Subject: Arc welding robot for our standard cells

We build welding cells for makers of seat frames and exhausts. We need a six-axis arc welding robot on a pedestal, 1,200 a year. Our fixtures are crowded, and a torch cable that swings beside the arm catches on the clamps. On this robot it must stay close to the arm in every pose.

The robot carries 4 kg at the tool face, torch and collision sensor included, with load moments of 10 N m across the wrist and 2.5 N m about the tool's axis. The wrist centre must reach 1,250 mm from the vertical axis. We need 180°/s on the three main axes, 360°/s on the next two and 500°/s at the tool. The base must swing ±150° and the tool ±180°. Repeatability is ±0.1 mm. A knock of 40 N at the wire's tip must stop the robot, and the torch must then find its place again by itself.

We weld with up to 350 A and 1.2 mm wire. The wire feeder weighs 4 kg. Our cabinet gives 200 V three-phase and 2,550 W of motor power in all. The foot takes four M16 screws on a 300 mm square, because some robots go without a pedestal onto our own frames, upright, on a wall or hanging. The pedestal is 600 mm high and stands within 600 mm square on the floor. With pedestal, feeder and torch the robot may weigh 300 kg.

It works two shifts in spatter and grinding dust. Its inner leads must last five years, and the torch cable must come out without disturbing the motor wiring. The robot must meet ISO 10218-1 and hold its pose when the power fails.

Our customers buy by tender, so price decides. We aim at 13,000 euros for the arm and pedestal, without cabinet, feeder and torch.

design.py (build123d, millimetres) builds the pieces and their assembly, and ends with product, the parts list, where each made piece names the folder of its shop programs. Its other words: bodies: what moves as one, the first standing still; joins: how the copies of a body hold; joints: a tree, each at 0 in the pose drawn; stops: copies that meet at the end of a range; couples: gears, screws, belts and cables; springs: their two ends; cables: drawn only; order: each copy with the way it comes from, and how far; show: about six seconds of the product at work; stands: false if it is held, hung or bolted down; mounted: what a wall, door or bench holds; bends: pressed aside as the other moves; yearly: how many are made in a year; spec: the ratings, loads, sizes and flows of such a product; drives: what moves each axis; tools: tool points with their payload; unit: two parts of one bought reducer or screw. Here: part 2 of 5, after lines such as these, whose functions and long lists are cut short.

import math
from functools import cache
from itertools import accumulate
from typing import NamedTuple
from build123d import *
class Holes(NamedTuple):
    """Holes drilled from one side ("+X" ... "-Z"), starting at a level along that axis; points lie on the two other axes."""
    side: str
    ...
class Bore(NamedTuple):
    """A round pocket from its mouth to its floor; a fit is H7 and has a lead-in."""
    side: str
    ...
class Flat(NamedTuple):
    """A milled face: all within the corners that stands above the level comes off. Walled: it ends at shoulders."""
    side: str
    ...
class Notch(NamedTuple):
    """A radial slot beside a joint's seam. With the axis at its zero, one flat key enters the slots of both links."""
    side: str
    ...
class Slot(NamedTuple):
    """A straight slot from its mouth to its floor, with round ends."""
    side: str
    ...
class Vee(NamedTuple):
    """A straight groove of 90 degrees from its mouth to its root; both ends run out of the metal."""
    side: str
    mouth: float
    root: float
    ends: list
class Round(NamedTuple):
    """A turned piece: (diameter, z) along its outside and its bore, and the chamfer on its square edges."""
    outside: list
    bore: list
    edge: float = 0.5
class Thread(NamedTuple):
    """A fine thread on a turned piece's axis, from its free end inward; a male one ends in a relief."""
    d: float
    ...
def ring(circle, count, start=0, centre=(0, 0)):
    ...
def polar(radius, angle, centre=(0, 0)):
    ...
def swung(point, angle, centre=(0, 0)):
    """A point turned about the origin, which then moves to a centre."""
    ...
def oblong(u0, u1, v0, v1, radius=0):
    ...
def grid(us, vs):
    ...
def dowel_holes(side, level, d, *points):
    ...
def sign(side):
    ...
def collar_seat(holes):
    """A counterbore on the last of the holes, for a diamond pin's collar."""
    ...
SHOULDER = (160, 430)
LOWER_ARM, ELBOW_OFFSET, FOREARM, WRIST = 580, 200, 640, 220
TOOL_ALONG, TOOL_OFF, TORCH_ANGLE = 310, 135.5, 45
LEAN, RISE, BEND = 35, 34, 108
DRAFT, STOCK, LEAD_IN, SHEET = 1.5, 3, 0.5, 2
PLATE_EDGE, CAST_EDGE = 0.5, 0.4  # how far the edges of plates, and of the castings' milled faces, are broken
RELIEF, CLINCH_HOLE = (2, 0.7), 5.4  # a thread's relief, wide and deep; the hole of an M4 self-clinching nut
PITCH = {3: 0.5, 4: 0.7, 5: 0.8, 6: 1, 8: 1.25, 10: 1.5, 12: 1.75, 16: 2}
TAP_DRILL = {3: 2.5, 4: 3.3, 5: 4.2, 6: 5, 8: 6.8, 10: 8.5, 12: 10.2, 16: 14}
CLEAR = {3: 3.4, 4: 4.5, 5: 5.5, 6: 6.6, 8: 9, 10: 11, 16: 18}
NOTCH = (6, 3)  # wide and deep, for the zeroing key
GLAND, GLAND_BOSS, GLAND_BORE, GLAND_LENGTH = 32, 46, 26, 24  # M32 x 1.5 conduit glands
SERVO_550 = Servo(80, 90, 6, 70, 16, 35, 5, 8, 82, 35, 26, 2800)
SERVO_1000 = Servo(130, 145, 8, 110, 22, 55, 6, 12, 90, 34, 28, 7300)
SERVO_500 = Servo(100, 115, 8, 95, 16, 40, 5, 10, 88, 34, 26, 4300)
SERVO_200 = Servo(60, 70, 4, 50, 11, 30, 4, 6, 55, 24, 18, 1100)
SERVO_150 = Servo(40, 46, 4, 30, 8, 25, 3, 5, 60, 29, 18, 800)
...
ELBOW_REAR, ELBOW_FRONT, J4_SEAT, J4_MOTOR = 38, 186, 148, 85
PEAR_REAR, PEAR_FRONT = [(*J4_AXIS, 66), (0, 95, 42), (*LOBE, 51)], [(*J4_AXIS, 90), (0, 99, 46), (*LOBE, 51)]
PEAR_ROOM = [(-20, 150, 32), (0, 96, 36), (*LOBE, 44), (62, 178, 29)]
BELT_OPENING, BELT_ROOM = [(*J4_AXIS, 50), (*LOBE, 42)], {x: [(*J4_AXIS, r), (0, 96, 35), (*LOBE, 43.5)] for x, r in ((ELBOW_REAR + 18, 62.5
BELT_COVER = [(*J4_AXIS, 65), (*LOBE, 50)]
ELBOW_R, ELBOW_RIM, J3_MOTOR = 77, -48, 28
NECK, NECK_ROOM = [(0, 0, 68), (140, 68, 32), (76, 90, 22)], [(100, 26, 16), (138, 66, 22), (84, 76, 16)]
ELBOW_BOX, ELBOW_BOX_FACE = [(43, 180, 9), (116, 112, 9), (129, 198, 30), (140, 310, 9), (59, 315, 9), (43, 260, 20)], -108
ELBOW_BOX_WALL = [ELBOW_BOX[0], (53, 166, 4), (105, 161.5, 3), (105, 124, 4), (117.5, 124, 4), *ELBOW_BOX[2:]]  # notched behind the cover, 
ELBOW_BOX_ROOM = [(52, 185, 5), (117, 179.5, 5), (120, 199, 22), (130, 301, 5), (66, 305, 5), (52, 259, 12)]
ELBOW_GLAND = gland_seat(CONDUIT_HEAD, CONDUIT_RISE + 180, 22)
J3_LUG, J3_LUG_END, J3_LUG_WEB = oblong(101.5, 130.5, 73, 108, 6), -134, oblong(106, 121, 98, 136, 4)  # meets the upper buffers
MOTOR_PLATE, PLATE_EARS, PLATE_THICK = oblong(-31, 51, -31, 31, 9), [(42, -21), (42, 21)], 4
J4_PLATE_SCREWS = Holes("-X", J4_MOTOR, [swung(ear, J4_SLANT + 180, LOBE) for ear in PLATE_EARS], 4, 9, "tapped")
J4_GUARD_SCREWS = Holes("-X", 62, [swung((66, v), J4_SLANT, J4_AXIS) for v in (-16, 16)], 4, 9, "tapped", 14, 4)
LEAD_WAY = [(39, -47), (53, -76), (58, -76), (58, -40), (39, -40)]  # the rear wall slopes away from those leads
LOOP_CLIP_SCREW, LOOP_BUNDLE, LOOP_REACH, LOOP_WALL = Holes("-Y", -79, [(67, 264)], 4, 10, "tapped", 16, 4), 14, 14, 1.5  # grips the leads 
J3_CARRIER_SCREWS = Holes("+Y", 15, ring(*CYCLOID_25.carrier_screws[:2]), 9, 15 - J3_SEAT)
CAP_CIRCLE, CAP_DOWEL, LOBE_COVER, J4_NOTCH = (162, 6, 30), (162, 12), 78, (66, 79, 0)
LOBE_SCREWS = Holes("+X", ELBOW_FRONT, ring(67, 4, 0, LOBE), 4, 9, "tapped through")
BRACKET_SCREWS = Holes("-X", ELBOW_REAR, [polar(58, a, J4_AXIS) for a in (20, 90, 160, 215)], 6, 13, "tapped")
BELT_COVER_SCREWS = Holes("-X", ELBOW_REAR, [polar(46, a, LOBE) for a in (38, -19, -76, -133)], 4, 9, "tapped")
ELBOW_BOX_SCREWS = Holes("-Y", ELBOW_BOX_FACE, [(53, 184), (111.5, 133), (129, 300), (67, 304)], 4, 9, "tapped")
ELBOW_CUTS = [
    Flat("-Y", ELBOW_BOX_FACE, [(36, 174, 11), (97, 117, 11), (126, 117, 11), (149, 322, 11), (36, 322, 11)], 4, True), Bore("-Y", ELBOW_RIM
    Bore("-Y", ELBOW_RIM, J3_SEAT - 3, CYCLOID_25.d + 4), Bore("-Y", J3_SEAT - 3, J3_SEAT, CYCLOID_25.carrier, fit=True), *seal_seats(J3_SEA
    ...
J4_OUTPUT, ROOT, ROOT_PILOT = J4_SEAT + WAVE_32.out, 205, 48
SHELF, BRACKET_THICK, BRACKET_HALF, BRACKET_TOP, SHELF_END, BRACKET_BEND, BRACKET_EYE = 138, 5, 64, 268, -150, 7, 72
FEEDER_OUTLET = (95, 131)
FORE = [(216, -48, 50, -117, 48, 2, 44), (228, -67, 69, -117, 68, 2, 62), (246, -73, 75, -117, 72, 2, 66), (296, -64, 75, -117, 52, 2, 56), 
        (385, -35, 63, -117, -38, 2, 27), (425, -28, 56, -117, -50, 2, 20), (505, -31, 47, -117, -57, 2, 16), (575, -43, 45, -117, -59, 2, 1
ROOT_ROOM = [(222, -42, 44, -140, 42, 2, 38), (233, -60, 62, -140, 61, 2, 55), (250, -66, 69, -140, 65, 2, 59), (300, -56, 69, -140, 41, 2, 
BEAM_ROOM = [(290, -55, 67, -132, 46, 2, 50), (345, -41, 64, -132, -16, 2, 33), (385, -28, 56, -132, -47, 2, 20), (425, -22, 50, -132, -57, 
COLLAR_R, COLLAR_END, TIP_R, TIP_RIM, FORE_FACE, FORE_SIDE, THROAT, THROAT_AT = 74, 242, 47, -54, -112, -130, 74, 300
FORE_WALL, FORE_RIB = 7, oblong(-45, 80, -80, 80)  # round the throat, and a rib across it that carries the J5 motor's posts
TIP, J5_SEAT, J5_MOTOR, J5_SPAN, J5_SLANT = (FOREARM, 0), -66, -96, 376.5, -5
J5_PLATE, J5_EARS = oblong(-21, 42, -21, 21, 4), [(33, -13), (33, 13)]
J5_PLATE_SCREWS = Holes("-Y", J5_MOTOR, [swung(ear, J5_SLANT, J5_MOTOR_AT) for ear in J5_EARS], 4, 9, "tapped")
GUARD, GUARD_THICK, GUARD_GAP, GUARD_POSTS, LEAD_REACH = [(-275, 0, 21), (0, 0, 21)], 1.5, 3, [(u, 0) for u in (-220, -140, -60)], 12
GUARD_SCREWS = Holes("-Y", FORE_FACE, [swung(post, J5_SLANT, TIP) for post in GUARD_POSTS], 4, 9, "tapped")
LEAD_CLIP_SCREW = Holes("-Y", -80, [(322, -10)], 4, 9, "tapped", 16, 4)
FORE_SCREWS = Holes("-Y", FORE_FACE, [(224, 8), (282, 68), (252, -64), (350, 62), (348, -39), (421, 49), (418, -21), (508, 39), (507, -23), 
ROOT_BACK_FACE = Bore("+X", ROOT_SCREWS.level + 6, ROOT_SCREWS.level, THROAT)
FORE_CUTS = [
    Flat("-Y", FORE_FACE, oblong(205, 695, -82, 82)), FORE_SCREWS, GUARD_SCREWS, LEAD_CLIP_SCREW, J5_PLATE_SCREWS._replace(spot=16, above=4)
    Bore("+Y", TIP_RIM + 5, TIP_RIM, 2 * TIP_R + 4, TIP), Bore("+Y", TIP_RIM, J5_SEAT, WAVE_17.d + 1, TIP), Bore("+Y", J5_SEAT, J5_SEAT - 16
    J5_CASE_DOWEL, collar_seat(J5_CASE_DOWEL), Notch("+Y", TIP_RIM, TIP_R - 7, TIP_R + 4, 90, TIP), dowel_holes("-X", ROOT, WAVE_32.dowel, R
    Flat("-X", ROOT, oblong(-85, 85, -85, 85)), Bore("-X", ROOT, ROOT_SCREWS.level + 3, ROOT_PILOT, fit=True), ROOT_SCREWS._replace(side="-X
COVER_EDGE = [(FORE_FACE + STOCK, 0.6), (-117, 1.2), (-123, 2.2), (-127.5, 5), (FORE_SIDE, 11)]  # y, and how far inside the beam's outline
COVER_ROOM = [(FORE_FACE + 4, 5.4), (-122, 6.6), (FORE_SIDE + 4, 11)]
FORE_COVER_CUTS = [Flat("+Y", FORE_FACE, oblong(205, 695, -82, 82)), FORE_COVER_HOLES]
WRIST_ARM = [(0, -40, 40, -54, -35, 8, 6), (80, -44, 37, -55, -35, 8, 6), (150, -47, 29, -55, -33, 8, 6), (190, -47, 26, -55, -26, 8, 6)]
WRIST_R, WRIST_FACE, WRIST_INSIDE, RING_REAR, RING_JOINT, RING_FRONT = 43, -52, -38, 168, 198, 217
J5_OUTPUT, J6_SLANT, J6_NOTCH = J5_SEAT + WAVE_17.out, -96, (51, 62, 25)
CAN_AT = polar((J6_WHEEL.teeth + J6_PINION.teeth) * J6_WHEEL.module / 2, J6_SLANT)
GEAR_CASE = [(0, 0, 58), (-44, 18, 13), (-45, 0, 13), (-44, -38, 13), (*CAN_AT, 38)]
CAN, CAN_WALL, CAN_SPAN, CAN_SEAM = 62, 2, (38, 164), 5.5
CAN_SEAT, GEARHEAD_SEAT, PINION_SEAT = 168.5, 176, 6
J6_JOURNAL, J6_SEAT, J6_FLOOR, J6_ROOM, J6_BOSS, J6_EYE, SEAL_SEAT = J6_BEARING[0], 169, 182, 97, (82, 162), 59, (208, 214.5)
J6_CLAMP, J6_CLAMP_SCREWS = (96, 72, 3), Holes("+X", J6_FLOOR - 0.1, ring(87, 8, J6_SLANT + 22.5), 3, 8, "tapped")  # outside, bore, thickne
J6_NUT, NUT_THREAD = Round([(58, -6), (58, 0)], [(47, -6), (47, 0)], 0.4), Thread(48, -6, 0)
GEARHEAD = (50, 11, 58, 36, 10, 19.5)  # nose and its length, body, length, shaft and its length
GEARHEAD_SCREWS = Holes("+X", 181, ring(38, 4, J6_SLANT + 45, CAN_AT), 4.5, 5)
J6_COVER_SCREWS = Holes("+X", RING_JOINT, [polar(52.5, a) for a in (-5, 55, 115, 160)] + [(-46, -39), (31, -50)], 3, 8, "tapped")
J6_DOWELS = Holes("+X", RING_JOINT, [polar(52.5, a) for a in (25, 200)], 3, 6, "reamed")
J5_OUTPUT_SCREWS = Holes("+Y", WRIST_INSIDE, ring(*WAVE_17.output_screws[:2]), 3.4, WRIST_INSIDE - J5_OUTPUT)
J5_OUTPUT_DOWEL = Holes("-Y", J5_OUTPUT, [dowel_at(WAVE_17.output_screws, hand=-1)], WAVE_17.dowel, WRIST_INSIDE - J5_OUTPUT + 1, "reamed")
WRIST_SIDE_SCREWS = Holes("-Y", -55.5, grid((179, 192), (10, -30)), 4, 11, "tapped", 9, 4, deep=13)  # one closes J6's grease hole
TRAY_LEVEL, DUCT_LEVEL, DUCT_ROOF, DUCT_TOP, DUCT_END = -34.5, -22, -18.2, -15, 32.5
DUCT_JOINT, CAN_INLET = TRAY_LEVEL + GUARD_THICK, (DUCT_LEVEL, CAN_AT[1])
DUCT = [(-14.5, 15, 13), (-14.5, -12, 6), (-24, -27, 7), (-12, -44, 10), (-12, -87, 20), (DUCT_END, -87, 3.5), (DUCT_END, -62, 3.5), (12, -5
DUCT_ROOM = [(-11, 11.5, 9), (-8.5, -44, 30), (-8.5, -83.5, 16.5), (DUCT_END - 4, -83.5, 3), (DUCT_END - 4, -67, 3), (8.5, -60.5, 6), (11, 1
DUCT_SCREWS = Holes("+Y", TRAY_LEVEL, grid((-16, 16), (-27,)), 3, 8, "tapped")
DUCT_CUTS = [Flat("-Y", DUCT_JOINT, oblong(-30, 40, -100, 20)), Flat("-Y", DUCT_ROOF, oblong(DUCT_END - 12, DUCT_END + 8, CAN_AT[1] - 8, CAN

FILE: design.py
WRIST_CUTS = [
    Flat("+X", RING_JOINT, oblong(-62, 62, -118, 62)), Bore("+X", RING_JOINT, J6_CLAMP_SCREWS.level, J6_ROOM), Bore("+X", RING_JOINT, GEARHEAD_SCREWS.level, 65, CAN_AT),
    Bore("+X", J6_CLAMP_SCREWS.level, J6_SEAT, J6_BEARING[1], fit=True), Bore("+X", J6_SEAT, J6_SEAT - 1, J6_CLAMP[1]), Bore("+X", J6_SEAT - 1, J6_BOSS[1] - 1, J6_EYE), J6_CLAMP_SCREWS,
    Holes("+X", GEARHEAD_SCREWS.level, [CAN_AT], 22, 16), GEARHEAD_SCREWS, J6_COVER_SCREWS, J6_DOWELS, collar_seat(J6_DOWELS),
    Bore("-Y", WRIST_FACE - 5, WRIST_FACE, 2 * TIP_R + 4), Bore("-Y", WRIST_FACE, J5_OUTPUT - 2.5, WAVE_17.body + 2),
    Bore("-Y", J5_OUTPUT - 2.5, J5_OUTPUT, WAVE_17.output, fit=True), Bore("-Y", J5_OUTPUT, J5_OUTPUT + 2, 27), Holes("-Y", J5_OUTPUT + 2, [(0, 0)], 18, 12, "reamed"),
    J5_OUTPUT_DOWEL, collar_seat(J5_OUTPUT_DOWEL), WRIST_SIDE_SCREWS, Notch("-Y", WRIST_FACE, WRIST_R - 5, WRIST_R + 4, 180),
    Bore("+Y", TRAY_LEVEL + 4, TRAY_LEVEL, 2 * WRIST_R + 4), Bore("+Y", TRAY_LEVEL, WRIST_INSIDE, 50), J5_OUTPUT_SCREWS, DUCT_SCREWS,
    Bore("-X", RING_REAR - 3, CAN_SEAT, CAN + 1.5, CAN_AT), Bore("-X", CAN_SEAT, GEARHEAD_SEAT, GEARHEAD[0], CAN_AT, True)]
J6_COVER_HOLES = Holes("+X", 212, J6_COVER_SCREWS.points, 3.4, 212 - RING_JOINT, spot=6.5, above=6)
J6_COVER_CUTS = [
    Flat("-X", RING_JOINT, oblong(-62, 62, -118, 62)), Bore("-X", RING_JOINT, SEAL_SEAT[0], J6_ROOM), Bore("-X", *SEAL_SEAT, J6_SEAL[1], fit=True),
    Bore("-X", SEAL_SEAT[1], RING_FRONT + 1, 62), J6_DOWELS._replace(side="-X"), J6_COVER_HOLES, Notch("+X", RING_FRONT, *J6_NOTCH)]
FLANGE_FACE, FLANGE_THREAD = WRIST - J6_SEAT, Thread(NUT_THREAD.d, -6, 1.5, True)  # measured from the bearing's seat
TOOL_FLANGE = Round([(FLANGE_THREAD.d, FLANGE_THREAD.start), (FLANGE_THREAD.d, FLANGE_THREAD.end), (J6_JOURNAL, FLANGE_THREAD.end), (J6_JOURNAL, J6_BEARING[2]), (57, J6_BEARING[2]), (57, J6_WHEEL.start),
                     (92, J6_WHEEL.start), (92, J6_WHEEL.end), (63, J6_WHEEL.end), (63, 29), (J6_SEAL[0], 29), (J6_SEAL[0], FLANGE_FACE)],
                    [(42, FLANGE_THREAD.start), (42, 36), (36, 39), (32, 44), (32, FLANGE_FACE)])
TOOL_SCREWS = Holes("+Z", FLANGE_FACE, ring(46, 6), 4, 8, "tapped")
TOOL_DOWEL = Holes("+Z", FLANGE_FACE, [polar(23, 90)], 4, 6, "reamed")
WHEEL_WINDOWS = Holes("+Z", J6_WHEEL.end, ring(74, 18), 7.5, J6_WHEEL.end - J6_WHEEL.start)  # lighten the wheel and let its grease through
# The pinion is split. A C-spring turns the scissor gear against it, so that they bear on opposite flanks with J6's rated torque and leave no backlash.
J6_PINION_BLANK = Round([(16, 0), (16, 4), (62, 4), (62, 9.5), (17.97, 9.5), (17.97, 18.1)], [(9.98, 0), (9.98, 18.1)], 0.3)
J6_SCISSOR_BLANK = Round([(62, 9.5), (62, 14), (52, 14), (52, 18)], [(45, 9.5), (45, 13.7), (18, 13.7), (18, 18)], 0.3)
C_SPRING_R, C_SPRING_WIRE, C_SPRING_FREE, SPRING_PIN, SPRING_PIN_TURN, PINION_WASHER = 20, 4, 9, (4, 8), 12, (25, 4.3, 1.5)  # 9 degrees give 108 N
C_SPRING_GAP = SPRING_PIN_TURN + math.degrees(math.asin(SPRING_PIN[0] / 2 / C_SPRING_R))
J6_PINION_CUTS, J6_SCISSOR_CUTS = ([Holes("+Z", top, [polar(C_SPRING_R, hand * SPRING_PIN_TURN)], SPRING_PIN[0], thick), Holes("+Z", top, [(-15, 0)], 3, thick)]
                                   for top, thick, hand in ((9.5, 5.5, 1), (18, 4.3, -1)))  # a wire in the small holes keeps the teeth in line until they mesh
CAN_SCREW_AT = 148
CAN_TUBE = Round([(CAN, 0), (CAN, CAN_SPAN[1] - CAN_SPAN[0])], [(CAN - 2 * CAN_WALL, 0), (CAN - 2 * CAN_WALL, CAN_SPAN[1] - CAN_SPAN[0])], 0.4)
CAN_CAP, CAP_EYE = Round([(58.06, -4), (58.06, 0), (CAN, 0), (CAN, 2), (56, 5)], [(0, -4), (0, 5)]), (DUCT_LEVEL - CAN_AT[0], 0)
CAN_CAP_HOLE = Holes("+Z", 2, [CAP_EYE], GROMMETS["Can"][0], GROMMETS["Can"][2], spot=23, above=3)

# Shock sensor and torch, measured from the tool face. A spring holds the holder's three key pins in three vees of a steel ring, so the torch has one seat, without play.
# A knock tips it about the rim of its flange, which stands just clear of the ring's land, or pushes it in: one of three switches opens within 1 degree or 0.5 mm.
# It yields 10 degrees or 8 mm, and slots lead the pins back into the vees.
MOUNT = Round([(112, -2), (112, 4), (106, 10), (102, 17)], [(60.1, -2), (60.1, 0), (35, 0), (35, 5), (28, 5), (28, 10), (68, 10), (68, 17)])
SPRING_FLOOR, HOLDER_END, LAND, CEILING, RIM, SENSOR_TRAVEL = 13, 42, 47, 57, 56, 8
SPRING_SEAT = Round([(67.8, 10), (67.8, SPRING_FLOOR), (30.5, SPRING_FLOOR), (30.5, 17), (28, 20), (28, HOLDER_END - 3 - SENSOR_TRAVEL)], [(24, 10), (24, HOLDER_END - 3 - SENSOR_TRAVEL)], 0.3)  # covers the heads of the earthed screws
SENSOR = Round([(67.94, 13.2), (67.94, 17), (102, 17), (102, 19), (76, 42), (70, 46), (66, 46), (66, 61)], [(63, 13.2), (63, 35), (62, 37), (62, CEILING), (41, CEILING), (41, 58), (42, 61)])
RING_MOUTH, RING_BORE, RING_LAND = 37, RIM + 1.2, LAND + 0.1
SEAT_RING = Round([(61.95, RING_MOUTH), (61.95, CEILING)], [(RING_BORE, RING_MOUTH), (RING_BORE, RING_LAND), (51, RING_LAND), (51, CEILING)], 0.3)  # slid in with retaining compound, and greased inside
HOLDER = Round([(30.5, HOLDER_END - 3), (30.5, HOLDER_END), (RIM - 1.4, HOLDER_END), (RIM, LAND - 1.5), (RIM, LAND - 0.5), (RIM - 1, LAND), (46, LAND), (46, 55.5), (34, 55.5), (34, 72), (31.96, 72), (31.96, 120)],
               [(24, HOLDER_END - 3), (24, 72), (20.05, 76), (20.05, 120)])
TORCH_CLAMP = Round([(62, 72), (62, 78), (66.5, 78), (50, 116), (42, 120)], [(32, 72), (32, 120)])
SENSOR_BOOT = [(32.3, 47), (34, 47), (36, 53), (35, 70), (33.25, 78), (30.3, 78), (30.3, 73), (33, 70), (33.8, 57), (32.3, 56)]  # stretched 2 % onto both seats
SENSOR_CIRCLE, SWITCH_R, SWITCH_TURNS, SWITCH_TAIL = (82, 4, 45), 23, (270, 30, 150), 5
SWITCHES = [polar(SWITCH_R, turn) for turn in SWITCH_TURNS]
KEY_PIN, KEY_END, KEY_LEVEL, KEY_TURNS = (6, 16), 30.5, LAND + 3.5, (90, 210, 330)
KEY_HOLES = [Holes("+Y", 23, [(0, KEY_LEVEL)], KEY_PIN[0] - 0.03, 12, "reamed", tilt=(0, 0, 90 - turn)) for turn in KEY_TURNS]  # a press fit
KEY_SLOTS = [Slot("-Z", RING_MOUTH, KEY_LEVEL + 1.5, [polar(r, turn) for r in (21, 32)], KEY_PIN[0] + 0.4) for turn in KEY_TURNS]  # the pins can skew as the torch tips
KEY_VEES = [Vee(slot.side, slot.floor, KEY_LEVEL + KEY_PIN[0] / math.sqrt(2), slot.ends) for slot in KEY_SLOTS]
SENSOR_DOWEL, NECK_DOWEL = dowel_holes("+Z", 17, 4, (SENSOR_CIRCLE[0] / 2, 0)), dowel_holes("+Z", 120, 3, (13, 0))
MOUNT_CUTS = [Holes("+Z", 5, TOOL_SCREWS.points, 4.5, 5, spot=8, above=5), Holes("+Z", 17, ring(*SENSOR_CIRCLE), 5, 12.5, "tapped"), SENSOR_DOWEL, collar_seat(SENSOR_DOWEL),
              Holes("+Z", 10, SWITCHES, 5, 10, "tapped through", fine=0.5), Holes("+Z", 10, TOOL_DOWEL.points, 4, 10, "reamed"),
              *(Slot("-Z", 0, SWITCH_TAIL, [polar(12, turn), polar(SWITCH_R, turn)], 7) for turn in SWITCH_TURNS), Notch("-Z", -2, *J6_NOTCH)]
SWITCH_HOLES = Holes("+Z", SPRING_FLOOR, SWITCHES, 8.5, 3)
SENSOR_CUTS = [Holes("+Z", 26, ring(*SENSOR_CIRCLE), 5.5, 9, spot=10, above=20), SENSOR_DOWEL._replace(side="-Z")]
CLAMP_SCREWS = [(0, 86), (0, 104)]
HOLDER_CUTS = [NECK_DOWEL, Holes("+X", 16, CLAMP_SCREWS, 6.6, 8)]
CLAMP_CUTS = [Holes("+X", 26, CLAMP_SCREWS, 6, 12, "tapped through", 10, 8)]
SPRING = (37, 3, HOLDER_END - SPRING_FLOOR, 49, 3.5)  # outside, wire, fitted and free length, active coils: 120 N at 27.5 from the rim, which 13 N at the tip overcome
# The switches' lead has a loose turn round the torch cable, and a keyed plug that is tied to it in the open wrist. It is unplugged before the neck is drawn
SENSOR_LEAD, LEAD_TURN, SENSOR_PLUG, TIE, TORCH_RUN = 3, 210, 8, 4.8, [Vector(75, 0, 12), Vector(150, 0, 0), Vector(175, 0, 0)]
# The neck is three tubes, slid together straight and bent as one: a copper conductor that carries the tip, its current and its heat; a sleeve; and the steel jacket.
NECK_D, NECK_WALL, NECK_START, NECK_R, NECK_END = 20, 2, 76, 100, 95  # the jacket is precision tube, h9 outside, which slides into the holder by hand
CONDUCTOR, CONDUCTOR_WALL, CONDUCTOR_ENDS, SLEEVE_ENDS, NIPPLE_LENGTH = 14, 2.5, (6, 24), (6, 4), 24  # ends: how far they stand out of the jacket
NECK_CORNER = TOOL_ALONG - TOOL_OFF / math.tan(math.radians(TORCH_ANGLE))
NECK_COLLAR, COLLAR_HOLE = Round([(34, 120), (34, 126)], [(NECK_D + 0.06, 120), (NECK_D + 0.06, 126)]), NECK_DOWEL._replace(side="-Z", depth=7)
INSULATOR = Round([(23, 0), (23, 7), (20, 7), (20, 23.5)], [(16.1, 0), (16.1, 5), (13, 5), (13, 23.5)], 0.4)
TIP_HOLDER = Round([(10, 11), (10, 24), (15, 24), (15, 44), (10, 50)], [(6, 11), (6, 36), (5, 36.3), (5, 50)], 0.3)
TIP_HOLDER_CUTS = [Holes("+Z", 50, [(0, 0)], 6, 14, "tapped through"), Holes("+X", 7.5, [(0, 30)], 2.5, 15), Holes("+Y", 7.5, [(0, 30)], 2.5, 15)]
NOZZLE = Round([(23, 7), (23, 27), (22, 29), (22, 62), (17, 83)], [(19, 7), (19, 60), (14, 76), (14, 83)], 0.3)
TIP_HOLDER_THREAD, NOZZLE_THREAD, CONDUCTOR_TAPPED = Thread(10, 11, 24, True), Thread(20, 7, 26), 15
INSULATOR_THREADS = Thread(CONDUCTOR, 23.5, 4), Thread(NOZZLE_THREAD.d, 23.5, 7, True)
CONDUCTOR_THREADS = Thread(CONDUCTOR, CONDUCTOR_ENDS[1], SLEEVE_ENDS[1], True), Thread(TIP_HOLDER_THREAD.d, CONDUCTOR_ENDS[1], CONDUCTOR_ENDS[1] - CONDUCTOR_TAPPED)
NIPPLE_THREAD = Thread(TIP_HOLDER_THREAD.d, NECK_START - CONDUCTOR_ENDS[0], NECK_START - CONDUCTOR_ENDS[0] + CONDUCTOR_TAPPED)

# Cable fittings
OUTER_CABLE, OUTER_SLEEVE, SADDLE_SPAN, BOOT_LENGTH, BOOT_SPOUT, BOOT_TURN = 14, 25, 34, 44, 21, 215
TURRET_SADDLE, ARM_SADDLES, ELBOW_SADDLE = (26, 246, 60), [(-28, 184, 90), (-28, 408, 90)], (76, 277, 180 - RISE)  # x, z, heading
SADDLE_BRACKET = [(*swung(c, TURRET_SADDLE[2] - 90, TURRET_SADDLE), 4) for c in ((-25, -9), (25, -9), (25, 25), (63, 25), (63, 43), (-25, 43))]
SADDLE_SCREWS, SADDLE_FACE = [swung((u, 34), TURRET_SADDLE[2] - 90, TURRET_SADDLE) for u in (18, 48)], TURRET_BOX_FACE - SHEET - BRACKET_THICK
LEAD_PLUGS, LEAD_PLUG_LENGTH = {"Lead plug": (WRIST_LEAD, 14.5), "Signal lead plug": (SIGNAL_LEAD, 8)}, 40  # lead and outside
BOX_PLUGS = [[(99, -99, 237), (96, -87, 226)], [(87, -79, 218), (70, -79, 213)], [(83, -94, 223), (71, -88, 215)]]  # where the leads of J4, J5 and J6 part in the elbow's box
ROOT_PLUGS = [[(284, -72, -4), (284, -58, -2)], [(284, -84, -19), (274, -84, -32)]]  # and those of J5 and J6 in the forearm
CABLE_BAR, CABLE_BAR_AT, BAR_SCREWS, BAR_GAP = (78, 16, 4), (86, 160, -43), [(-2, 0), (20, 0)], 12


# ---------------------------------------------------------------- sketches and features
PLANES = {"X": Plane.YZ, "Y": Plane.XZ, "Z": Plane.XY}


def spot(axis, level, u=0, v=0):
    """The point at a level along an axis, with u and v on the two other axes."""
    return Vector({"X": (level, u, v), "Y": (u, level, v), "Z": (u, v, level)}[axis[-1]])


def seat(side, level, u=0, v=0, turn=0):
    """A place on a face: z points out of it, and x is turned from u toward v."""
    return Plane(spot(side, level, u, v), spot(side, 0, *polar(1, turn)), spot(side, sign(side))).location


def closed(bends):
    """The face inside a chain of points and three-point arcs."""
    edges = []
    for bend, following in zip(bends, bends[1:] + bends[:1]):
        if len(bend) == 3:
            edges.append(Edge.make_three_point_arc(*bend))
        edges.append(Edge.make_line(bend[-1], following[0]))
    return Face(Wire(edges))


def rounded(before, corner, after, radius):
    """Start, middle and end of the arc that rounds a corner."""
    a, b = (before - corner).normalized(), (after - corner).normalized()
    half = math.radians(a.get_angle(b)) / 2
    leg = radius / math.tan(half)
    return [corner + a * leg, corner + (a + b).normalized() * (radius / math.sin(half) - radius), corner + b * leg]


def outline(corners):
    """A polygon of corners (u, v) or (u, v, radius)."""
    p = [Vector(c[:2]) for c in corners]
    return closed([rounded(p[k - 1], p[k], p[(k + 1) % len(p)], c[2]) if c[2:] and c[2] else [p[k]] for k, c in enumerate(corners)])


def hull(circles):
    """A band drawn anticlockwise round circles (u, v, radius)."""
    normals = [math.degrees(math.atan2(b[1] - a[1], b[0] - a[0]) - math.acos((a[2] - b[2]) / math.dist(a[:2], b[:2]))) for a, b in zip(circles, circles[1:] + circles[:1])]
    return closed([[Vector(polar(c[2], normals[k - 1] + (normals[k] - normals[k - 1]) % 360 * f, c)) for f in (0, 0.5, 1)] for k, c in enumerate(circles)])


def disc(d, centre=(0, 0)):
    return Face(Wire.make_circle(d / 2, Plane((*centre, 0))))


def hexagon(flats):
    return outline(ring(flats / math.cos(math.radians(30)), 6))


def block(axis, sketch, start, end, draft=0, edge=0):
    """A sketch extruded along an axis; it narrows by the draft toward its end, whose edge is rounded."""
    with BuildPart() as b:
        extrude(sketch, abs(end - start), dir=(0, 0, 1), taper=draft)
        if edge:
            fillet(b.faces().sort_by(Axis.Z)[-1].edges(), edge)
    plane = Plane(spot(axis, start), PLANES[axis[-1]].x_dir, PLANES[axis[-1]].z_dir)
    return plane * (b.solid() if plane.z_dir.dot(spot(axis, end - start)) > 0 else b.solid().mirror(Plane.XY))


def pad(axis, sketch, start, end, draft=0, edge=0):
    add(block(axis, sketch, start, end, draft, edge))


def pocket(axis, sketch, start, end, draft=0, edge=0):
    add(block(axis, sketch, start, end, draft, edge), mode=Mode.SUBTRACT)


def pins(axis, points, d, start, end, mode=Mode.ADD):
    add([Solid.make_cylinder(d / 2, abs(end - start), Plane(spot(axis, start, *p), z_dir=spot(axis, end - start))) for p in points], mode=mode)


def turned(profile, axis="Z", centre=(0, 0), mode=Mode.ADD):
    """A profile of corners (radius, level) revolved about an axis."""
    origin, along, out = spot(axis, 0, *centre), spot(axis, 1), spot(axis, 0, *polar(1, 0 if axis == "Z" else 100))
    revolve(Plane(origin, out, out.cross(along)) * outline(profile), Axis(origin, along), mode=mode)


def row_at(rows, level):
    """The row at a level, on curves that pass through the given rows and never overshoot them."""
    rates = [[(v - u) / (b[0] - a[0]) for u, v in zip(a, b)] for a, b in zip(rows, rows[1:])]
    slopes = [rates[0], *([2 * p * q / (p + q) if p * q > 0 else 0 for p, q in zip(a, b)] for a, b in zip(rates, rates[1:])), rates[-1]]
    k = sum(row[0] < level for row in rows[1:-1])
    h = rows[k + 1][0] - rows[k][0]
    t = (level - rows[k][0]) / h
    return [(1 + 2 * t) * (1 - t) ** 2 * a + t * (1 - t) ** 2 * h * p + t * t * (3 - 2 * t) * b + t * t * (t - 1) * h * q for a, b, p, q in zip(rows[k], rows[k + 1], slopes[k], slopes[k + 1])]


def stations(rows):
    """Rows at about even steps, so that a loft through them doesn't bulge."""
    counts = [max(round(math.hypot(b[0] - a[0], max(abs(v - u) for u, v in zip(a[1:5], b[1:5]))) / 27), 1) for a, b in zip(rows, rows[1:])]
    levels = [a[0] + (b[0] - a[0]) * k / n for a, b, n in zip(rows, rows[1:], counts) for k in range(n)]
    return [row_at(rows, level) for level in levels + [rows[-1][0]]]


def flowing(axis, rows, mode=Mode.ADD, parted=False):
    """A loft through rows of round-cornered sections. Parted: its sides lean in from the mould's parting, at 0."""
    sections, lean = [], math.tan(math.radians(DRAFT)) * parted
    for level, p0, p1, y0, y1, near, far in stations(rows):
        corners = [(p0, y0 - p0 * lean, near), *[(0, y0, 0)] * parted, (p1, y0 + p1 * lean, near), (p1, y1 - p1 * lean, far), *[(0, y1, 0)] * parted, (p0, y1 + p0 * lean, far)]
        sections.append(PLANES[axis].offset(level) * outline(corners if axis == "Z" else [(y, p, r) for p, y, r in corners]))
    add(Solid.make_loft([s.outer_wire() for s in sections]), mode=mode)


def roofed(axis, pull, start, end):
    """Trims two end faces so that they lean in from the mould's parting, which lies at 0 on the pull axis."""
    reach = 800
    fall = 200 * math.tan(math.radians(DRAFT))
    third = ({"X", "Y", "Z"} - {axis, pull}).pop()
    corners = [(start, 0), (start + fall, -200), (end - fall, -200), (end, 0), (end - fall, 200), (start + fall, 200)]
    add(block(third, outline(corners if axis < pull else [c[::-1] for c in corners]), -reach, reach), mode=Mode.INTERSECT)


def pitch_of(holes):
    return holes.fine or PITCH[holes.d]


def drill_depth(holes):
    """How deep the drill's full diameter goes."""
    return holes.deep or holes.depth + (3 * pitch_of(holes) if holes.kind == "tapped" else 1 if holes.kind == "reamed" else 0)


def drill_size(holes):
    if "tapped" in holes.kind:
        return holes.d - holes.fine if holes.fine else TAP_DRILL[holes.d]
    return round(holes.d - 0.2, 1) if holes.kind == "reamed" else holes.d


def seats(holes, lift=0, on=Pos()):
    """The places at the holes' mouths, or so far above them."""
    return [on * Rot(*holes.tilt).inverse() * seat(holes.side, holes.level + sign(holes.side) * lift, *point) for point in holes.points]


def boss(holes, d, start, end, mode=Mode.ADD):
    """A round along each hole, between two heights above its mouth."""
    add([place * Solid.make_cylinder(d / 2, end - start) for place in seats(holes, start)], mode=mode)


def notch_ends(notch):
    return [polar(r, notch.angle, notch.centre) for r in (notch.outer, notch.inner)]


def cutter(cut):
    """What one machining feature takes away."""
    if isinstance(cut, Flat):
        return [block(cut.side, outline(cut.corners), cut.level, cut.level + sign(cut.side) * cut.above)]
    if isinstance(cut, Slot):
        return [block(cut.side, hull([(*end, cut.width / 2) for end in cut.ends]), cut.floor, cut.mouth)]
    if isinstance(cut, Vee):
        (start, end), deep = (spot(cut.side, cut.root, *point) for point in cut.ends), abs(cut.mouth - cut.root)
        return [Solid.extrude(Plane(start, spot(cut.side, sign(cut.side)), end - start) * outline([(0, 0), (deep, -deep), (deep, deep)]), end - start)]
    if isinstance(cut, Notch):
        return [block(cut.side, hull([(*end, NOTCH[0] / 2) for end in notch_ends(cut)]), cut.level - sign(cut.side) * NOTCH[1], cut.level + sign(cut.side))]
    r = cut.d / 2
    if isinstance(cut, Bore):
        deep, places = abs(cut.mouth - cut.floor), [seat(cut.side, cut.mouth, *cut.centre, 10)]
        profile = [(0, 0), *([(r + LEAD_IN, 0), (r, -LEAD_IN)] if cut.fit else [(r, 0)]), (r, -deep), (0, -deep)]
    else:
        places = [place * Rot(0, 0, 10) for place in seats(cut)]
        profile = [(0, cut.above), *([(cut.spot / 2, cut.above), (cut.spot / 2, 0)] if cut.spot else []), *([(r, 0), (r, -cut.depth)] if cut.depth else [])]
        core, deep = drill_size(cut) / 2, drill_depth(cut)
        profile += [(core, -cut.depth), (core, -deep), (0, -deep - core / math.tan(math.radians(cut.point / 2)))] if deep > cut.depth else [(0, -deep)]
    tool = Solid.revolve(Plane.XZ * outline(list(dict.fromkeys(profile))), 360, Axis.Z)
    return [place * tool for place in places]


def machine(*cuts):
    for cut in cuts:
        add(cutter(cut), mode=Mode.SUBTRACT)


def contour(piece):
    """A turned piece's outside and bore as (radius, z), with its square outer edges chamfered."""
    loop = [Vector(d / 2, z) for d, z in piece.outside + piece.bore[::-1]]
    chains = [], []
    for k, p in enumerate(loop):
        a, b = loop[k - 1] - p, loop[(k + 1) % len(loop)] - p
        square = p.X > 0 and b.cross(a).Z > 0 and abs(a.get_angle(b) - 90) < 1 and min(a.length, b.length) > 2.2 * piece.edge
        corner = [p + a.normalized() * piece.edge, p + b.normalized() * piece.edge] if square else [p]
        chains[k >= len(piece.outside)].extend((q.X, q.Y) for q in corner)
    return chains[0], chains[1][::-1]


def lathed(piece):
    outside, bore = contour(piece)
    turned(outside + bore[::-1])


def cut_threads(*threads):
    for t in threads:
        if t.male:
            pocket("Z", disc(t.d + 1) - disc(t.d - 2 * RELIEF[1]), t.end, t.end + math.copysign(RELIEF[0], t.start - t.end))
        else:
            pins("Z", [(0, 0)], t.d, t.start, t.end, Mode.SUBTRACT)


def cut_teeth(gear):
    """Involute teeth of 20 degrees, one of them on +x."""
    pitch, angle = gear.module * gear.teeth / 2, math.radians(20)
    base, root, tip = pitch * math.cos(angle), pitch - 1.25 * gear.module, pitch + 1.1 * gear.module

    def half(radius):
        roll = math.acos(min(base / radius, 1))
        return math.degrees((math.pi * gear.module / 2 - gear.backlash) / (2 * pitch) + math.tan(angle) - angle - math.tan(roll) + roll)

    flanks = [[Vector(polar(r, 360 * k / gear.teeth + side * half(r))) for r in (root, pitch, tip)[::-side]] for k in range(gear.teeth) for side in (-1, 1)]
    pocket("Z", Face(disc(2 * tip + 4).outer_wire(), [closed(flanks).outer_wire()]), gear.start, gear.end)


def key_top(shaft, key):
    """How far a DIN 6885 key stands from the axis."""
    return shaft / 2 + 0.4 * key


def keyway(shaft, key, start, end):
    pocket("Z", outline(oblong(0, key_top(shaft, key) + 0.2, -key / 2, key / 2)), start, end)


def blend(part, radius):
    """Rounds the seam that the last feature made."""
    fillet(part.edges(Select.NEW), radius)


# ---------------------------------------------------------------- castings: the skin, the cored room, then the machined piece
@cache
def base_skin():
    with BuildPart() as foot:
        pad("Z", hull(FOOT), -STOCK, 60, 2)
        turned(FOOT_SLOPE, mode=Mode.INTERSECT)
        pocket("Z", hull([(u, v - math.copysign(FOOT_RIB, v) * bool(v), r - FOOT_RIB * (not v)) for u, v, r in FOOT]), 60, FOOT_TOP + 2, 3, 3)
    with BuildPart() as box:
        pad("Z", outline(oblong(BASE_REAR - 6, -90, -BASE_BOX_HALF, BASE_BOX_HALF, 6)), -STOCK, BASE_BOX_TOP, 1.2, 3)
        pad("Z", outline(BATTERY_BOX), BASE_BOX_TOP - 4, BATTERY_TOP + STOCK, DRAFT)
        pad("Z", disc(STOP_SLEEVE, STOP_AT), BASE_BOX_TOP - 4, STOP_SOCKET.level + 2, 3)
    with BuildPart() as p:
        turned([(0, -STOCK), (DRUM_R, -STOCK), (DRUM_R - 3, DRUM_TOP + STOCK), (0, DRUM_TOP + STOCK)])
        add(box.part)
        blend(p, 6)
        with PolarLocations(0, 4, 45):
            add(foot.part)
    return p.part


@cache
def base_room():
    (inside, outside), hub_r = CHANNEL_WALL, CYCLOID_50.carrier / 2 + 8
    with BuildPart() as p:
        turned([(0, -STOCK), (inside, -STOCK), (inside - 1, WEB[0], 3), (hub_r + 3, WEB[0], 3), (hub_r, 32, 3), (BASE_BORE / 2, 32, 4), (BASE_BORE / 2, J1_SEAT + 4),
                (hub_r, J1_SEAT + 4, 3), (hub_r + 3, WEB[1], 4), (outside - 1, WEB[1], 5), (outside, CHANNEL_FLOOR, CHANNEL_FILLET), (*DRUM_BORE[0], CHANNEL_FILLET), DRUM_BORE[1], (0, DRUM_TOP + STOCK)])
        add(block("X", outline(BASE_BOX_ROOM), BASE_REAR + 16, 0) - block("Z", disc(2 * RUN_R), 0, DRUM_TOP))
        pad("X", outline(BASE_WINDOW), BASE_REAR - 8, BASE_REAR + 20)
        pocket("X", hull([(*EARTH_SCREW.points[0], 7), (EARTH_SCREW.points[0][0], 0, 8)]), EARTH_SCREW.level - 2, EARTH_SCREW.level + 18)
        pocket("X", outline(BULKHEAD), BASE_EYE.level - EYE_THICK, BASE_EYE.level - 0.5)
        boss(BASE_EYE, EYE - 2 * STOCK, -1, EYE_THICK + 1)
        pocket("Z", disc(STOP_BOSS, STOP_AT), BASE_BOX_TOP, STOP_BOSS_END, 2, 5)
        boss(BASE_COVER_SCREWS, 14, BASE_COVER_SCREWS.level - WEB[1], 2, Mode.SUBTRACT)
        boss(J1_DRAIN, 21, hub_r - DRUM_R - 4, 0, Mode.SUBTRACT)
        pad("Z", outline(BATTERY_ROOM), BATTERY_TOP + STOCK, BOARD_LEVEL + 2, 1)
        pins("Z", [BATTERY_HOLE], 22, 110, BATTERY_TOP)
    return p.part

@cache
def make_base():
    with BuildPart() as p:
        add(base_skin())
        add(base_room(), mode=Mode.SUBTRACT)
        machine(BASE_TOOLING, J1_DRAIN, *BASE_CUTS)
    return p.part


def lid_outline(inset=0):
    with BuildSketch() as s:
        Circle(LID_R - inset, align=Align.CENTER)
        add(outline(oblong(-200, LID_FRONT - inset, LID_SIDE + inset, 200)), mode=Mode.INTERSECT)
        fillet(s.vertices(), 12)
    return s.face()


def rise_slot(hand, wider=0):
    return hull([(*polar(RUN_R, 180 - hand * angle), RISE_SLOT_WIDTH / 2 + wider) for angle in RISE_SLOT_ENDS])


@cache
def turret_skin():
    with BuildPart() as post:
        flowing("Z", POST)
        pocket("Y", disc(178, SHOULDER), 60, J2_MOTOR + 2)  # room for the motor
        turned([(0, SHOULDER_RIM - STOCK), (SHOULDER_R - 1, SHOULDER_RIM - STOCK, 5), (SHOULDER_R + 1, J2_MOTOR + STOCK, 16), (0, J2_MOTOR + STOCK)], "Y", SHOULDER)
        blend(post, 5)
    with BuildPart() as p:
        turned(TUB)
        pad("Z", lid_outline(), DECK - 6, DECK + STOCK, DRAFT)
        pad("Z", outline(NOSE), TURRET_PARTING, NOSE_TOP, 2, 5)
        blend(p, 4)
        pad("Y", outline(TURRET_BOX), TURRET_BOX_FACE - STOCK, TURRET_BOX_BACK, 0, 8)
        add(post.part)
        pad("Y", outline(SHOULDER_PAD), -66, SHOULDER_RIM + 3, 0, 3)
        pad("X", outline(POST_PAD), POST_PAD_HOLES.level - 20, POST_PAD_HOLES.level)
        pad("Z", disc(32, LIFTING_HOLES.points[1]), TURRET_PARTING, DECK + STOCK, 1.2)
        for holes in RUN_CLIP_SCREWS:
            add(seats(holes)[0] * Pos(RUN_CLIP_PITCH / 2, 0) * block("Z", outline(RUN_CLIP_PAD), -8, 0))
    return p.part


@cache
def turret_room():
    cup, recess = CYCLOID_42.d / 2, SERVO_1000.pilot / 2 - STOCK
    with BuildPart() as p:
        turned(TUB_ROOM)
        turned(GEAR_ROOM)
        pins("Z", [J1_MOTOR], SERVO_550.pilot - 2 * STOCK, 144, TURRET_FLOOR + 4)
        pins("Z", [(0, 0)], PIPE.outside[0][0] - 2 * STOCK, 144, TURRET_FLOOR + 4)
        for hand in HANDS:
            pad("Z", rise_slot(hand), RISE_SLOT_FOOT, TURRET_FLOOR + 10)
        pad("Z", lid_outline(LID_RIM), DECK - 20, DECK + STOCK)
        flowing("Z", POST_ROOM)
        pad("Y", outline(TURRET_BOX_ROOM), TURRET_BOX_FACE - STOCK, -152, 0, 5)
        pad("Y", outline(TURRET_PASSAGE), -170, -90)
        pad("Y", outline(TURRET_BOX_CORNER), -160, -102, 0, 5)
        pocket("Y", hull([(*TURRET_EYE.points[0], 30), (TURRET_EYE.points[0][0], DECK, 31)]), TURRET_EYE.level - EYE_THICK, TURRET_EYE.level - 0.5)
        boss(TURRET_EYE, EYE - 2 * STOCK, -1, EYE_THICK + 1)
        pocket("Y", outline(WELL_WALLS), TURRET_BOX_FACE - STOCK, WELL_FLOOR[1])
        pad("Y", outline(WELL), TURRET_BOX_FACE - STOCK, WELL_FLOOR[0], 0, 2.5)
        boss(TURRET_GLAND, GLAND - 8, -TURRET_GLAND.deep, 3)
        turned([(0, SHOULDER_RIM - STOCK), (cup, SHOULDER_RIM - STOCK), (cup - 1, J2_SEAT - 5, 4), (22, J2_SEAT - 5), (22, J2_CARRIER_SCREWS.level + STOCK),
                (recess, J2_CARRIER_SCREWS.level + STOCK, 3), (recess, J2_MOTOR + STOCK), (0, J2_MOTOR + STOCK)], "Y", SHOULDER)
    return p.part


@cache
def make_turret():
    with BuildPart() as p:
        add(turret_skin())
        add(turret_room(), mode=Mode.SUBTRACT)
        machine(TURRET_TOOLING, POST_PAD_HOLES, *RUN_CLIP_SCREWS, *TURRET_CUTS, TURRET_GLAND)
    return p.part


LID_HOLES = Holes("+Z", LID_THICK - 1, LID_SCREWS.points, 5.5, LID_THICK - 1, spot=11, above=2)
LID_CUTS = [Flat("-Z", 0, oblong(-145, 50, -80, 145)), LID_HOLES, Bore("+Z", LID_THICK + 1, LID_THICK - 1, GROMMETS["Lid"][0] + 8, LID_GROMMET), Bore("-Z", 0, LID_THICK, GROMMETS["Lid"][0], LID_GROMMET)]


@cache
def lid_skin():
    with BuildPart() as p:
        pad("Z", lid_outline(), -STOCK, LID_THICK, 3, 2)
        turned([(0, 0), (DOME_R + 5, 0), (DOME_R - 11, DOME_HIGH, 10), (0, DOME_HIGH)], centre=J1_MOTOR)
        turned([(0, -4), (DOME_R + 2, -4), (DOME_R - 13, DOME_HIGH - LID_THICK, 6), (0, DOME_HIGH - LID_THICK)], centre=J1_MOTOR, mode=Mode.SUBTRACT)
    return p.part


@cache
def make_turret_lid():
    with BuildPart() as p:
        add(lid_skin())
        machine(*LID_CUTS)
    return p.part


def hub(radius, outer, inner, centre, pull, edges):
    """A round boss about y whose faces have draft."""
    with BuildPart() as p:
        turned([(0, outer - 0.3), (radius, outer - 0.3, edges[0]), (radius, inner + 0.3, edges[1]), (0, inner + 0.3)], "Y", centre)
        roofed("Y", pull, outer, inner)
    return p.part


@cache
def arm_skin():
    with BuildPart() as p:
        flowing("Z", ARM, parted=True)
        add(hub(HUB2_R, HUB2_FACE, J2_CASE + 5, (0, 0), "X", (8, 0)))
        blend(p, 5)
        add(hub(HUB3_R, HUB3_FACE, J3_CASE + 4.5, ARM_TOP, "X", (7, 0)))
        for buffer in BUFFERS:
            pad("X", disc(BUFFER_BOSS + 2, buffer.points[0]), 0, buffer.level + 2 * sign(buffer.side), DRAFT)
    return p.part


@cache
def arm_room():
    with BuildPart() as p:
        flowing("Z", ARM_CHANNEL)
        flowing("Z", ARM_ROOM)
        pins("Y", ARM_WINDOWS, 44, -185, -155)
        pad("Y", disc(CYCLOID_42.pilot - 2 * STOCK), J2_CASE + 6, HUB2_FACE + 16, 5, 10)
        pad("Y", disc(CYCLOID_25.pilot - 2 * STOCK, ARM_TOP), J3_CASE + 6, HUB3_FACE + 13, 5, 8)
        pins("Y", ARM_COVER_SCREWS.points, 15, ARM_FACE - 5, -166, Mode.SUBTRACT)
        pins("Y", CLIP_SCREWS.points, 14, CLIP_SCREWS.level - 2, -161, Mode.SUBTRACT)
        for buffer in BUFFERS:
            boss(buffer, 20, -24, 0, Mode.SUBTRACT)
    return p.part


@cache
def make_lower_arm():
    with BuildPart() as p:
        add(arm_skin())
        add(arm_room(), mode=Mode.SUBTRACT)
        machine(*ARM_CUTS)
    return p.part


@cache
def elbow_skin():
    with BuildPart() as pear:
        loft([Plane.YZ.offset(ELBOW_REAR - 6) * hull(PEAR_REAR), Plane.YZ.offset(ELBOW_FRONT + 6) * hull(PEAR_FRONT)], ruled=True)
        fillet(pear.faces().sort_by(Axis.X)[-1].edges(), 12)
        roofed("X", "Y", ELBOW_REAR - 5.5, ELBOW_FRONT + 5.5)
    with BuildPart() as p:
        add(pear.part)
        for end in (-42, 24):
            pad("Y", hull(NECK), 0, end, 2, 12)
        turned([(0, ELBOW_RIM - STOCK), (ELBOW_R - 1.5, ELBOW_RIM - STOCK, 4), (ELBOW_R, 0), (ELBOW_R - 1, J3_MOTOR + 2, 7), (0, J3_MOTOR + 2)], "Y")
        blend(p, 4)
        pad("Y", outline(ELBOW_BOX_WALL), 0, ELBOW_BOX_FACE - STOCK, 1.2)
        pad("Y", outline(ELBOW_BOX), 0, 16, 2, 7)
        pad("Y", outline(J3_LUG), 0, J3_LUG_END, 1.2, 2)
        pad("Y", outline(J3_LUG_WEB), 0, ELBOW_BOX_FACE + 4, 1.2)
        boss(ELBOW_GLAND, GLAND_BOSS + 8, 2, 50, Mode.SUBTRACT)
    return p.part


@cache
def elbow_room():
    cup, recess, body, mouth = CYCLOID_25.d / 2 - 1, SERVO_500.pilot / 2 - STOCK, WAVE_32.body / 2, WAVE_32.d / 2 - 2
    with BuildPart() as p:
        pad("Y", outline(ELBOW_BOX_ROOM), ELBOW_BOX_FACE - STOCK, 8, 0, 4)
        pins("Y", ELBOW_BOX_SCREWS.points, 13, ELBOW_BOX_FACE - STOCK, ELBOW_BOX_FACE + 16, Mode.SUBTRACT)
        pad("X", hull(PEAR_ROOM), J4_SEAT - 20, ELBOW_FRONT - 8, 0, 5)
        loft([Plane.YZ.offset(x) * hull(circles) for x, circles in BELT_ROOM.items()], ruled=True)
        pad("Y", hull(NECK_ROOM), -33, 15)
        pins("X", [J4_AXIS], 2 * mouth + 18, J4_SEAT - 18, ELBOW_FRONT, Mode.SUBTRACT)
        pins("Y", [(0, 0)], 2 * ELBOW_R - 3, ELBOW_RIM, J3_MOTOR + 8, Mode.SUBTRACT)
        for ear in J4_PLATE_SCREWS.points:  # posts of the motor plate, standing on the reducer's seat
            pocket("X", hull([(*ear, 6.5), (*polar(20, math.degrees(math.atan2(J4_AXIS[1] - ear[1], -ear[0])), ear), 5)]), J4_SEAT, J4_MOTOR + 3)
        pins("X", J4_PLATE_SCREWS.points, 12, J4_MOTOR - 2, J4_MOTOR + 4, Mode.SUBTRACT)
        pins("X", J4_GUARD_SCREWS.points, 12, J4_GUARD_SCREWS.level - 2, J4_SEAT, Mode.SUBTRACT)
        pocket("Y", hull([(*LOOP_CLIP_SCREW.points[0], 6), (ELBOW_REAR, LOOP_CLIP_SCREW.points[0][1], 7)]), LOOP_CLIP_SCREW.level - 2, LOOP_CLIP_SCREW.level + 16)
        pad("Z", outline(LEAD_WAY), ELBOW_OFFSET - 15, ELBOW_OFFSET + 14.5)
        pad("X", hull(BELT_OPENING), ELBOW_REAR - 6, ELBOW_REAR + 20)
        turned([(0, 100), (body - STOCK, 100), (body - STOCK, J4_SEAT + STOCK), (mouth, J4_SEAT + STOCK, 3), (mouth, ELBOW_FRONT + 6), (0, ELBOW_FRONT + 6)], "X", J4_AXIS)
        pins("X", [LOBE], 56, ELBOW_FRONT - 12, ELBOW_FRONT + 6)
        boss(ELBOW_GLAND, GLAND_BOSS + 20, -8, 60, Mode.SUBTRACT)
        boss(ELBOW_GLAND, GLAND - 8, -ELBOW_GLAND.deep, 3)
        turned([(0, ELBOW_RIM - STOCK), (cup, ELBOW_RIM - STOCK), (cup - 1, J3_SEAT - 5, 4), (17, J3_SEAT - 5), (17, J3_CARRIER_SCREWS.level + STOCK),
                (recess, J3_CARRIER_SCREWS.level + STOCK, 3), (recess, J3_MOTOR + 2), (0, J3_MOTOR + 2)], "Y")
    return p.part


@cache
def make_elbow_housing():
    with BuildPart() as p:
        add(elbow_skin())
        add(elbow_room(), mode=Mode.SUBTRACT)
        machine(*ELBOW_CUTS, ELBOW_GLAND)
    return p.part


@cache
def forearm_skin():
    with BuildPart() as collar:
        turned([(0, ROOT - 6), (COLLAR_R, ROOT - 6), (COLLAR_R, ROOT + 16, 10), (COLLAR_R - 22, COLLAR_END), (0, COLLAR_END)], "X")
        roofed("X", "Z", ROOT - 5, COLLAR_END + 10)
    with BuildPart() as p:
        flowing("X", FORE, parted=True)
        add(collar.part)
        blend(p, 4)
        add(hub(TIP_R, FORE_FACE - 6, TIP_RIM + 4, TIP, "Z", (0, 0)))
    return p.part


@cache
def forearm_room():
    with BuildPart() as p:
        flowing("X", BEAM_ROOM)
        pins("X", [(0, 0)], THROAT + 2 * FORE_WALL, THROAT_AT, 400, Mode.SUBTRACT)
        pocket("X", outline(FORE_RIB), BEAM_ROOM[0][0], THROAT_AT + FORE_WALL)
        flowing("X", ROOT_ROOM)
        pins("Y", [TIP], 2 * TIP_R - 13, -136, -76)
        pins("Y", [TIP], 2 * TIP_R + 2, J5_SEAT - 14, TIP_RIM, Mode.SUBTRACT)
        pins("Y", [TIP], WAVE_17.body - 2 * STOCK, J5_SEAT - 16, TIP_RIM + 6)
        pins("Y", FORE_SCREWS.points, 12, FORE_FACE - 8, FORE_FACE + 16, Mode.SUBTRACT)
        pins("Y", J5_PLATE_SCREWS.points, 13, J5_MOTOR - 2, -40, Mode.SUBTRACT)
        pins("Y", GUARD_SCREWS.points, 11, FORE_FACE - STOCK, -40, Mode.SUBTRACT)
        pins("Y", LEAD_CLIP_SCREW.points, 11, LEAD_CLIP_SCREW.level - 2, -40, Mode.SUBTRACT)
        pins("X", [(0, 0)], THROAT, 260, 400)
        pins("X", [(0, 0)], ROOT_PILOT - 2 * STOCK, ROOT - 6, 230)
    return p.part


@cache
def make_forearm():
    with BuildPart() as p:
        add(forearm_skin())
        add(forearm_room(), mode=Mode.SUBTRACT)
        machine(*FORE_CUTS, ROOT_BACK_FACE)
    return p.part


def beam_outline(y, inset):
    """The forearm as seen from its side, drawn inward by inset."""
    rows, r = stations(FORE), FORE[-1][2]
    rim = [Vector(row[0], row[2]) for row in rows[::-1]] + [Vector(rows[0][0] - 0.5, z) for z in (36, 18, 0, -18, -36)] + [Vector(row[0], row[1]) for row in rows]
    inner = [p + (after - before).normalized().rotate(Axis.Z, 90) * inset for before, p, after in zip(rim, rim[1:], rim[2:])]
    top, bottom = Vector(FOREARM, r - inset), Vector(FOREARM, inset - r)
    side = Edge.make_spline([top, *inner, bottom], [Vector(-1, 0), Vector(1, 0)], parameters=[0, *accumulate((b - a).length for a, b in zip(rim, rim[1:]))], scale=False)
    return Plane.XZ.offset(-y) * Wire([side, Edge.make_three_point_arc(bottom, (FOREARM + r - inset, 0), top)])


@cache
def forearm_cover_skin():
    with BuildPart() as room:
        add(Solid.make_loft([beam_outline(*step) for step in COVER_ROOM], ruled=True))
        for point in FORE_SCREWS.points:
            pocket("Y", disc(11, point), FORE_SIDE, FORE_FACE + 5, 2)
    with BuildPart() as p:
        add(Solid.make_loft([beam_outline(*step) for step in COVER_EDGE]))
        add(room.part, mode=Mode.SUBTRACT)
    return p.part


@cache
def make_forearm_cover():
    with BuildPart() as p:
        add(forearm_cover_skin())
        machine(*FORE_COVER_CUTS)
    return p.part


@cache
def wrist_skin():
    with BuildPart() as case:
        pad("X", hull(GEAR_CASE), RING_JOINT + 6, RING_REAR - 3, 0, 11)
        roofed("X", "Z", RING_REAR - 2.5, RING_JOINT + 5)
    with BuildPart() as bearing_boss:
        pad("X", disc(J6_BOSS[0]), RING_REAR, J6_BOSS[1] - 1, 30)
        roofed("X", "Z", J6_BOSS[1], RING_JOINT)
    with BuildPart() as p:
        flowing("X", WRIST_ARM, parted=True)
        add(hub(WRIST_R, WRIST_FACE - 4, TRAY_LEVEL + STOCK, (0, 0), "Z", (6, 5)))
        add(case.part)
        add(bearing_boss.part)
    return p.part


@cache
def make_wrist_body():
    with BuildPart() as p:
        add(wrist_skin())
        machine(*WRIST_CUTS)
    return p.part


@cache
def j6_cover_skin():
    with BuildPart() as p:
        pad("X", hull(GEAR_CASE), RING_JOINT - STOCK, RING_FRONT, 2, 3)
        pocket("X", disc(58), RING_FRONT, SEAL_SEAT[0] + 2, 3)
        pocket("X", disc(J6_ROOM - 4), RING_JOINT - STOCK, SEAL_SEAT[0] - 2, 3, 3)
        pocket("X", disc(60, CAN_AT), RING_JOINT - STOCK, RING_FRONT - 6, 3, 3)
    return p.part


@cache
def make_j6_gear_cover():
    with BuildPart() as p:
        add(j6_cover_skin())
        machine(*J6_COVER_CUTS)
    return p.part


@cache
def lead_cover_skin():
    with BuildPart() as p:
        pad("Y", outline(DUCT), DUCT_JOINT - STOCK, DUCT_TOP, 2, 2.5)
        pocket("Y", outline(DUCT_ROOM), DUCT_JOINT - STOCK, DUCT_ROOF, 2, 2)
    return p.part


def make_j6_lead_cover():
    with BuildPart() as p:
        add(lead_cover_skin())
        machine(*DUCT_CUTS)
    return p.part


# ---------------------------------------------------------------- plate and sheet
def saddle_holes(x, z, heading):
    return ring(SADDLE_SPAN, 2, heading + 90, (x, z))


def socket_screws(thread):
    return grid(*[(-thread / 2 - 1, thread / 2 + 1)] * 2)


def bar_holes():
    return [polar(u, CABLE_BAR_AT[2], CABLE_BAR_AT) for u, v in BAR_SCREWS]


class Plate(NamedTuple):
    """A flat piece: its outline, thickness, cut holes as (diameter, points), its M4 tapped holes, and the places of its self-clinching nuts."""
    sketch: Face
    thick: float
    holes: tuple = ()
    tapped: tuple = ()
    nuts: tuple = ()


def clearance(holes):
    return CLEAR[holes.d], holes.points


FLOOR = Plate(outline(oblong(-FLOOR_PLATE / 2, FLOOR_PLATE / 2, -FLOOR_PLATE / 2, FLOOR_PLATE / 2, 15)), FLOOR_THICK, [(ANCHORS.d, ANCHORS.points)])
SIDE = Plate(outline(oblong(-COLUMN / 2, COLUMN / 2 - COLUMN_WALL, 0, PEDESTAL - FLOOR_THICK - TOP_THICK)), COLUMN_WALL)
TOP = Plate(outline(oblong(-TOP_PLATE / 2, TOP_PLATE / 2, -TOP_PLATE / 2, TOP_PLATE / 2, 5)), TOP_THICK, [(TOP_VENT, [(0, 0)])])
SOCKET_POINTS = [(y + u, z + v) for (y, z), thread in SOCKETS.values() for u, v in socket_screws(thread)]
CONNECTORS = Plate(outline(CONNECTOR_PLATE), CONNECTOR_THICK, [clearance(CONNECTOR_SCREWS), (PORT_HOLE, BASE_PORTS), *((thread + 2, [at]) for at, thread in SOCKETS.values())], nuts=[*SOCKET_POINTS, PLATE_EARTH])
BASE_PLATE = Plate(disc(BASE_COVER), SHEET, [clearance(BASE_COVER_SCREWS)])
BATTERY_LID = Plate(outline(oblong(-271, -191, -85, 85, 7)), SHEET, [clearance(BATTERY_LID_SCREWS)])
TURRET_COVER = Plate(outline(TURRET_BOX), SHEET, [clearance(TURRET_BOX_SCREWS), (PORT_HOLE, [AIR_PORT])], nuts=SADDLE_SCREWS)

ARM_PLATE = Plate(outline(ARM_COVER), SHEET, [clearance(ARM_COVER_SCREWS)], nuts=[p for s in ARM_SADDLES for p in saddle_holes(*s)])
ELBOW_COVER = Plate(outline(ELBOW_BOX), SHEET, [clearance(ELBOW_BOX_SCREWS)], nuts=saddle_holes(*ELBOW_SADDLE) + bar_holes())
BELT_PLATE = Plate(hull(BELT_COVER), SHEET, [clearance(BELT_COVER_SCREWS), clearance(BRACKET_SCREWS), (32, [J4_AXIS]), (20, [FEEDER_OUTLET])])
LOBE_PLATE = Plate(disc(LOBE_COVER, LOBE), SHEET, [clearance(LOBE_SCREWS)])
MOTOR_MOUNT, J5_MOUNT = (Plate(outline(corners), PLATE_THICK, [(motor.pilot + 0.3, [(0, 0)])], ring(motor.circle, 4, 45)) for corners, motor in ((MOTOR_PLATE, SERVO_200), (J5_PLATE, SERVO_150)))
BELT_GUARD = Plate(hull(GUARD), GUARD_THICK, [(CLEAR[4], GUARD_POSTS), (WAVE_17.bore, [(0, 0)])])
LEAD_TRAY = Plate(outline(DUCT), GUARD_THICK, [clearance(DUCT_SCREWS), (21, [(0, 0)])])
SADDLE_PLATE = Plate(outline(SADDLE_BRACKET), BRACKET_THICK, [(CLEAR[4], SADDLE_SCREWS)], saddle_holes(*TURRET_SADDLE))
BOOT_COVER = Plate(outline(BOOT_PLATE), SHEET, [clearance(BOOT_SCREWS), (PORT_HOLE, [BOOT_AT])])


def plate(piece):
    with BuildPart() as p:
        extrude(piece.sketch, piece.thick, dir=(0, 0, 1))
        for d, points in *piece.holes, (4, piece.tapped), (CLINCH_HOLE, piece.nuts):
            if points:
                with Locations(*points):
                    Hole(d / 2)
    return p.part


def chamfered_plate(piece):
    """Too large to tumble: its outline is broken on both faces."""
    with BuildPart() as p:
        add(plate(piece))
        chamfer([edge for face in p.faces().filter_by(Plane.XY) for edge in face.outer_wire().edges()], PLATE_EDGE)
    return p.part


def make_floor_plate():
    with BuildPart() as p:
        add(chamfered_plate(FLOOR))
        chamfer([edge for face in p.faces().filter_by(Plane.XY) for hole in face.inner_wires() for edge in hole.edges()], PLATE_EDGE)
    return p.part


def make_column_plate():
    """The edge that makes the column's corner is broken; the others lie in the welds."""
    with BuildPart() as p:
        add(plate(SIDE))
        chamfer(p.edges().filter_by(Axis.Y).group_by(Axis.Z)[-1].sort_by(Axis.X)[0], PLATE_EDGE)
    return p.part


def make_top_plate():
    with BuildPart() as p:
        add(chamfered_plate(TOP))
        machine(TOP_PLATE_HOLES, TOP_PLATE_DOWELS)
    return p.part


def make_connector_plate():
    return plate(CONNECTORS)


def make_base_cover():
    return plate(BASE_PLATE)


def make_battery_lid():
    return plate(BATTERY_LID)


def make_turret_cover():
    return plate(TURRET_COVER)


def make_lower_arm_cover():
    return chamfered_plate(ARM_PLATE)


def make_elbow_cover():
    return plate(ELBOW_COVER)


def make_j4_belt_cover():
    return plate(BELT_PLATE)


def make_j4_motor_cover():
    return plate(LOBE_PLATE)


def make_j5_belt_guard():
    return plate(BELT_GUARD)


def make_j6_lead_tray():
    return plate(LEAD_TRAY)
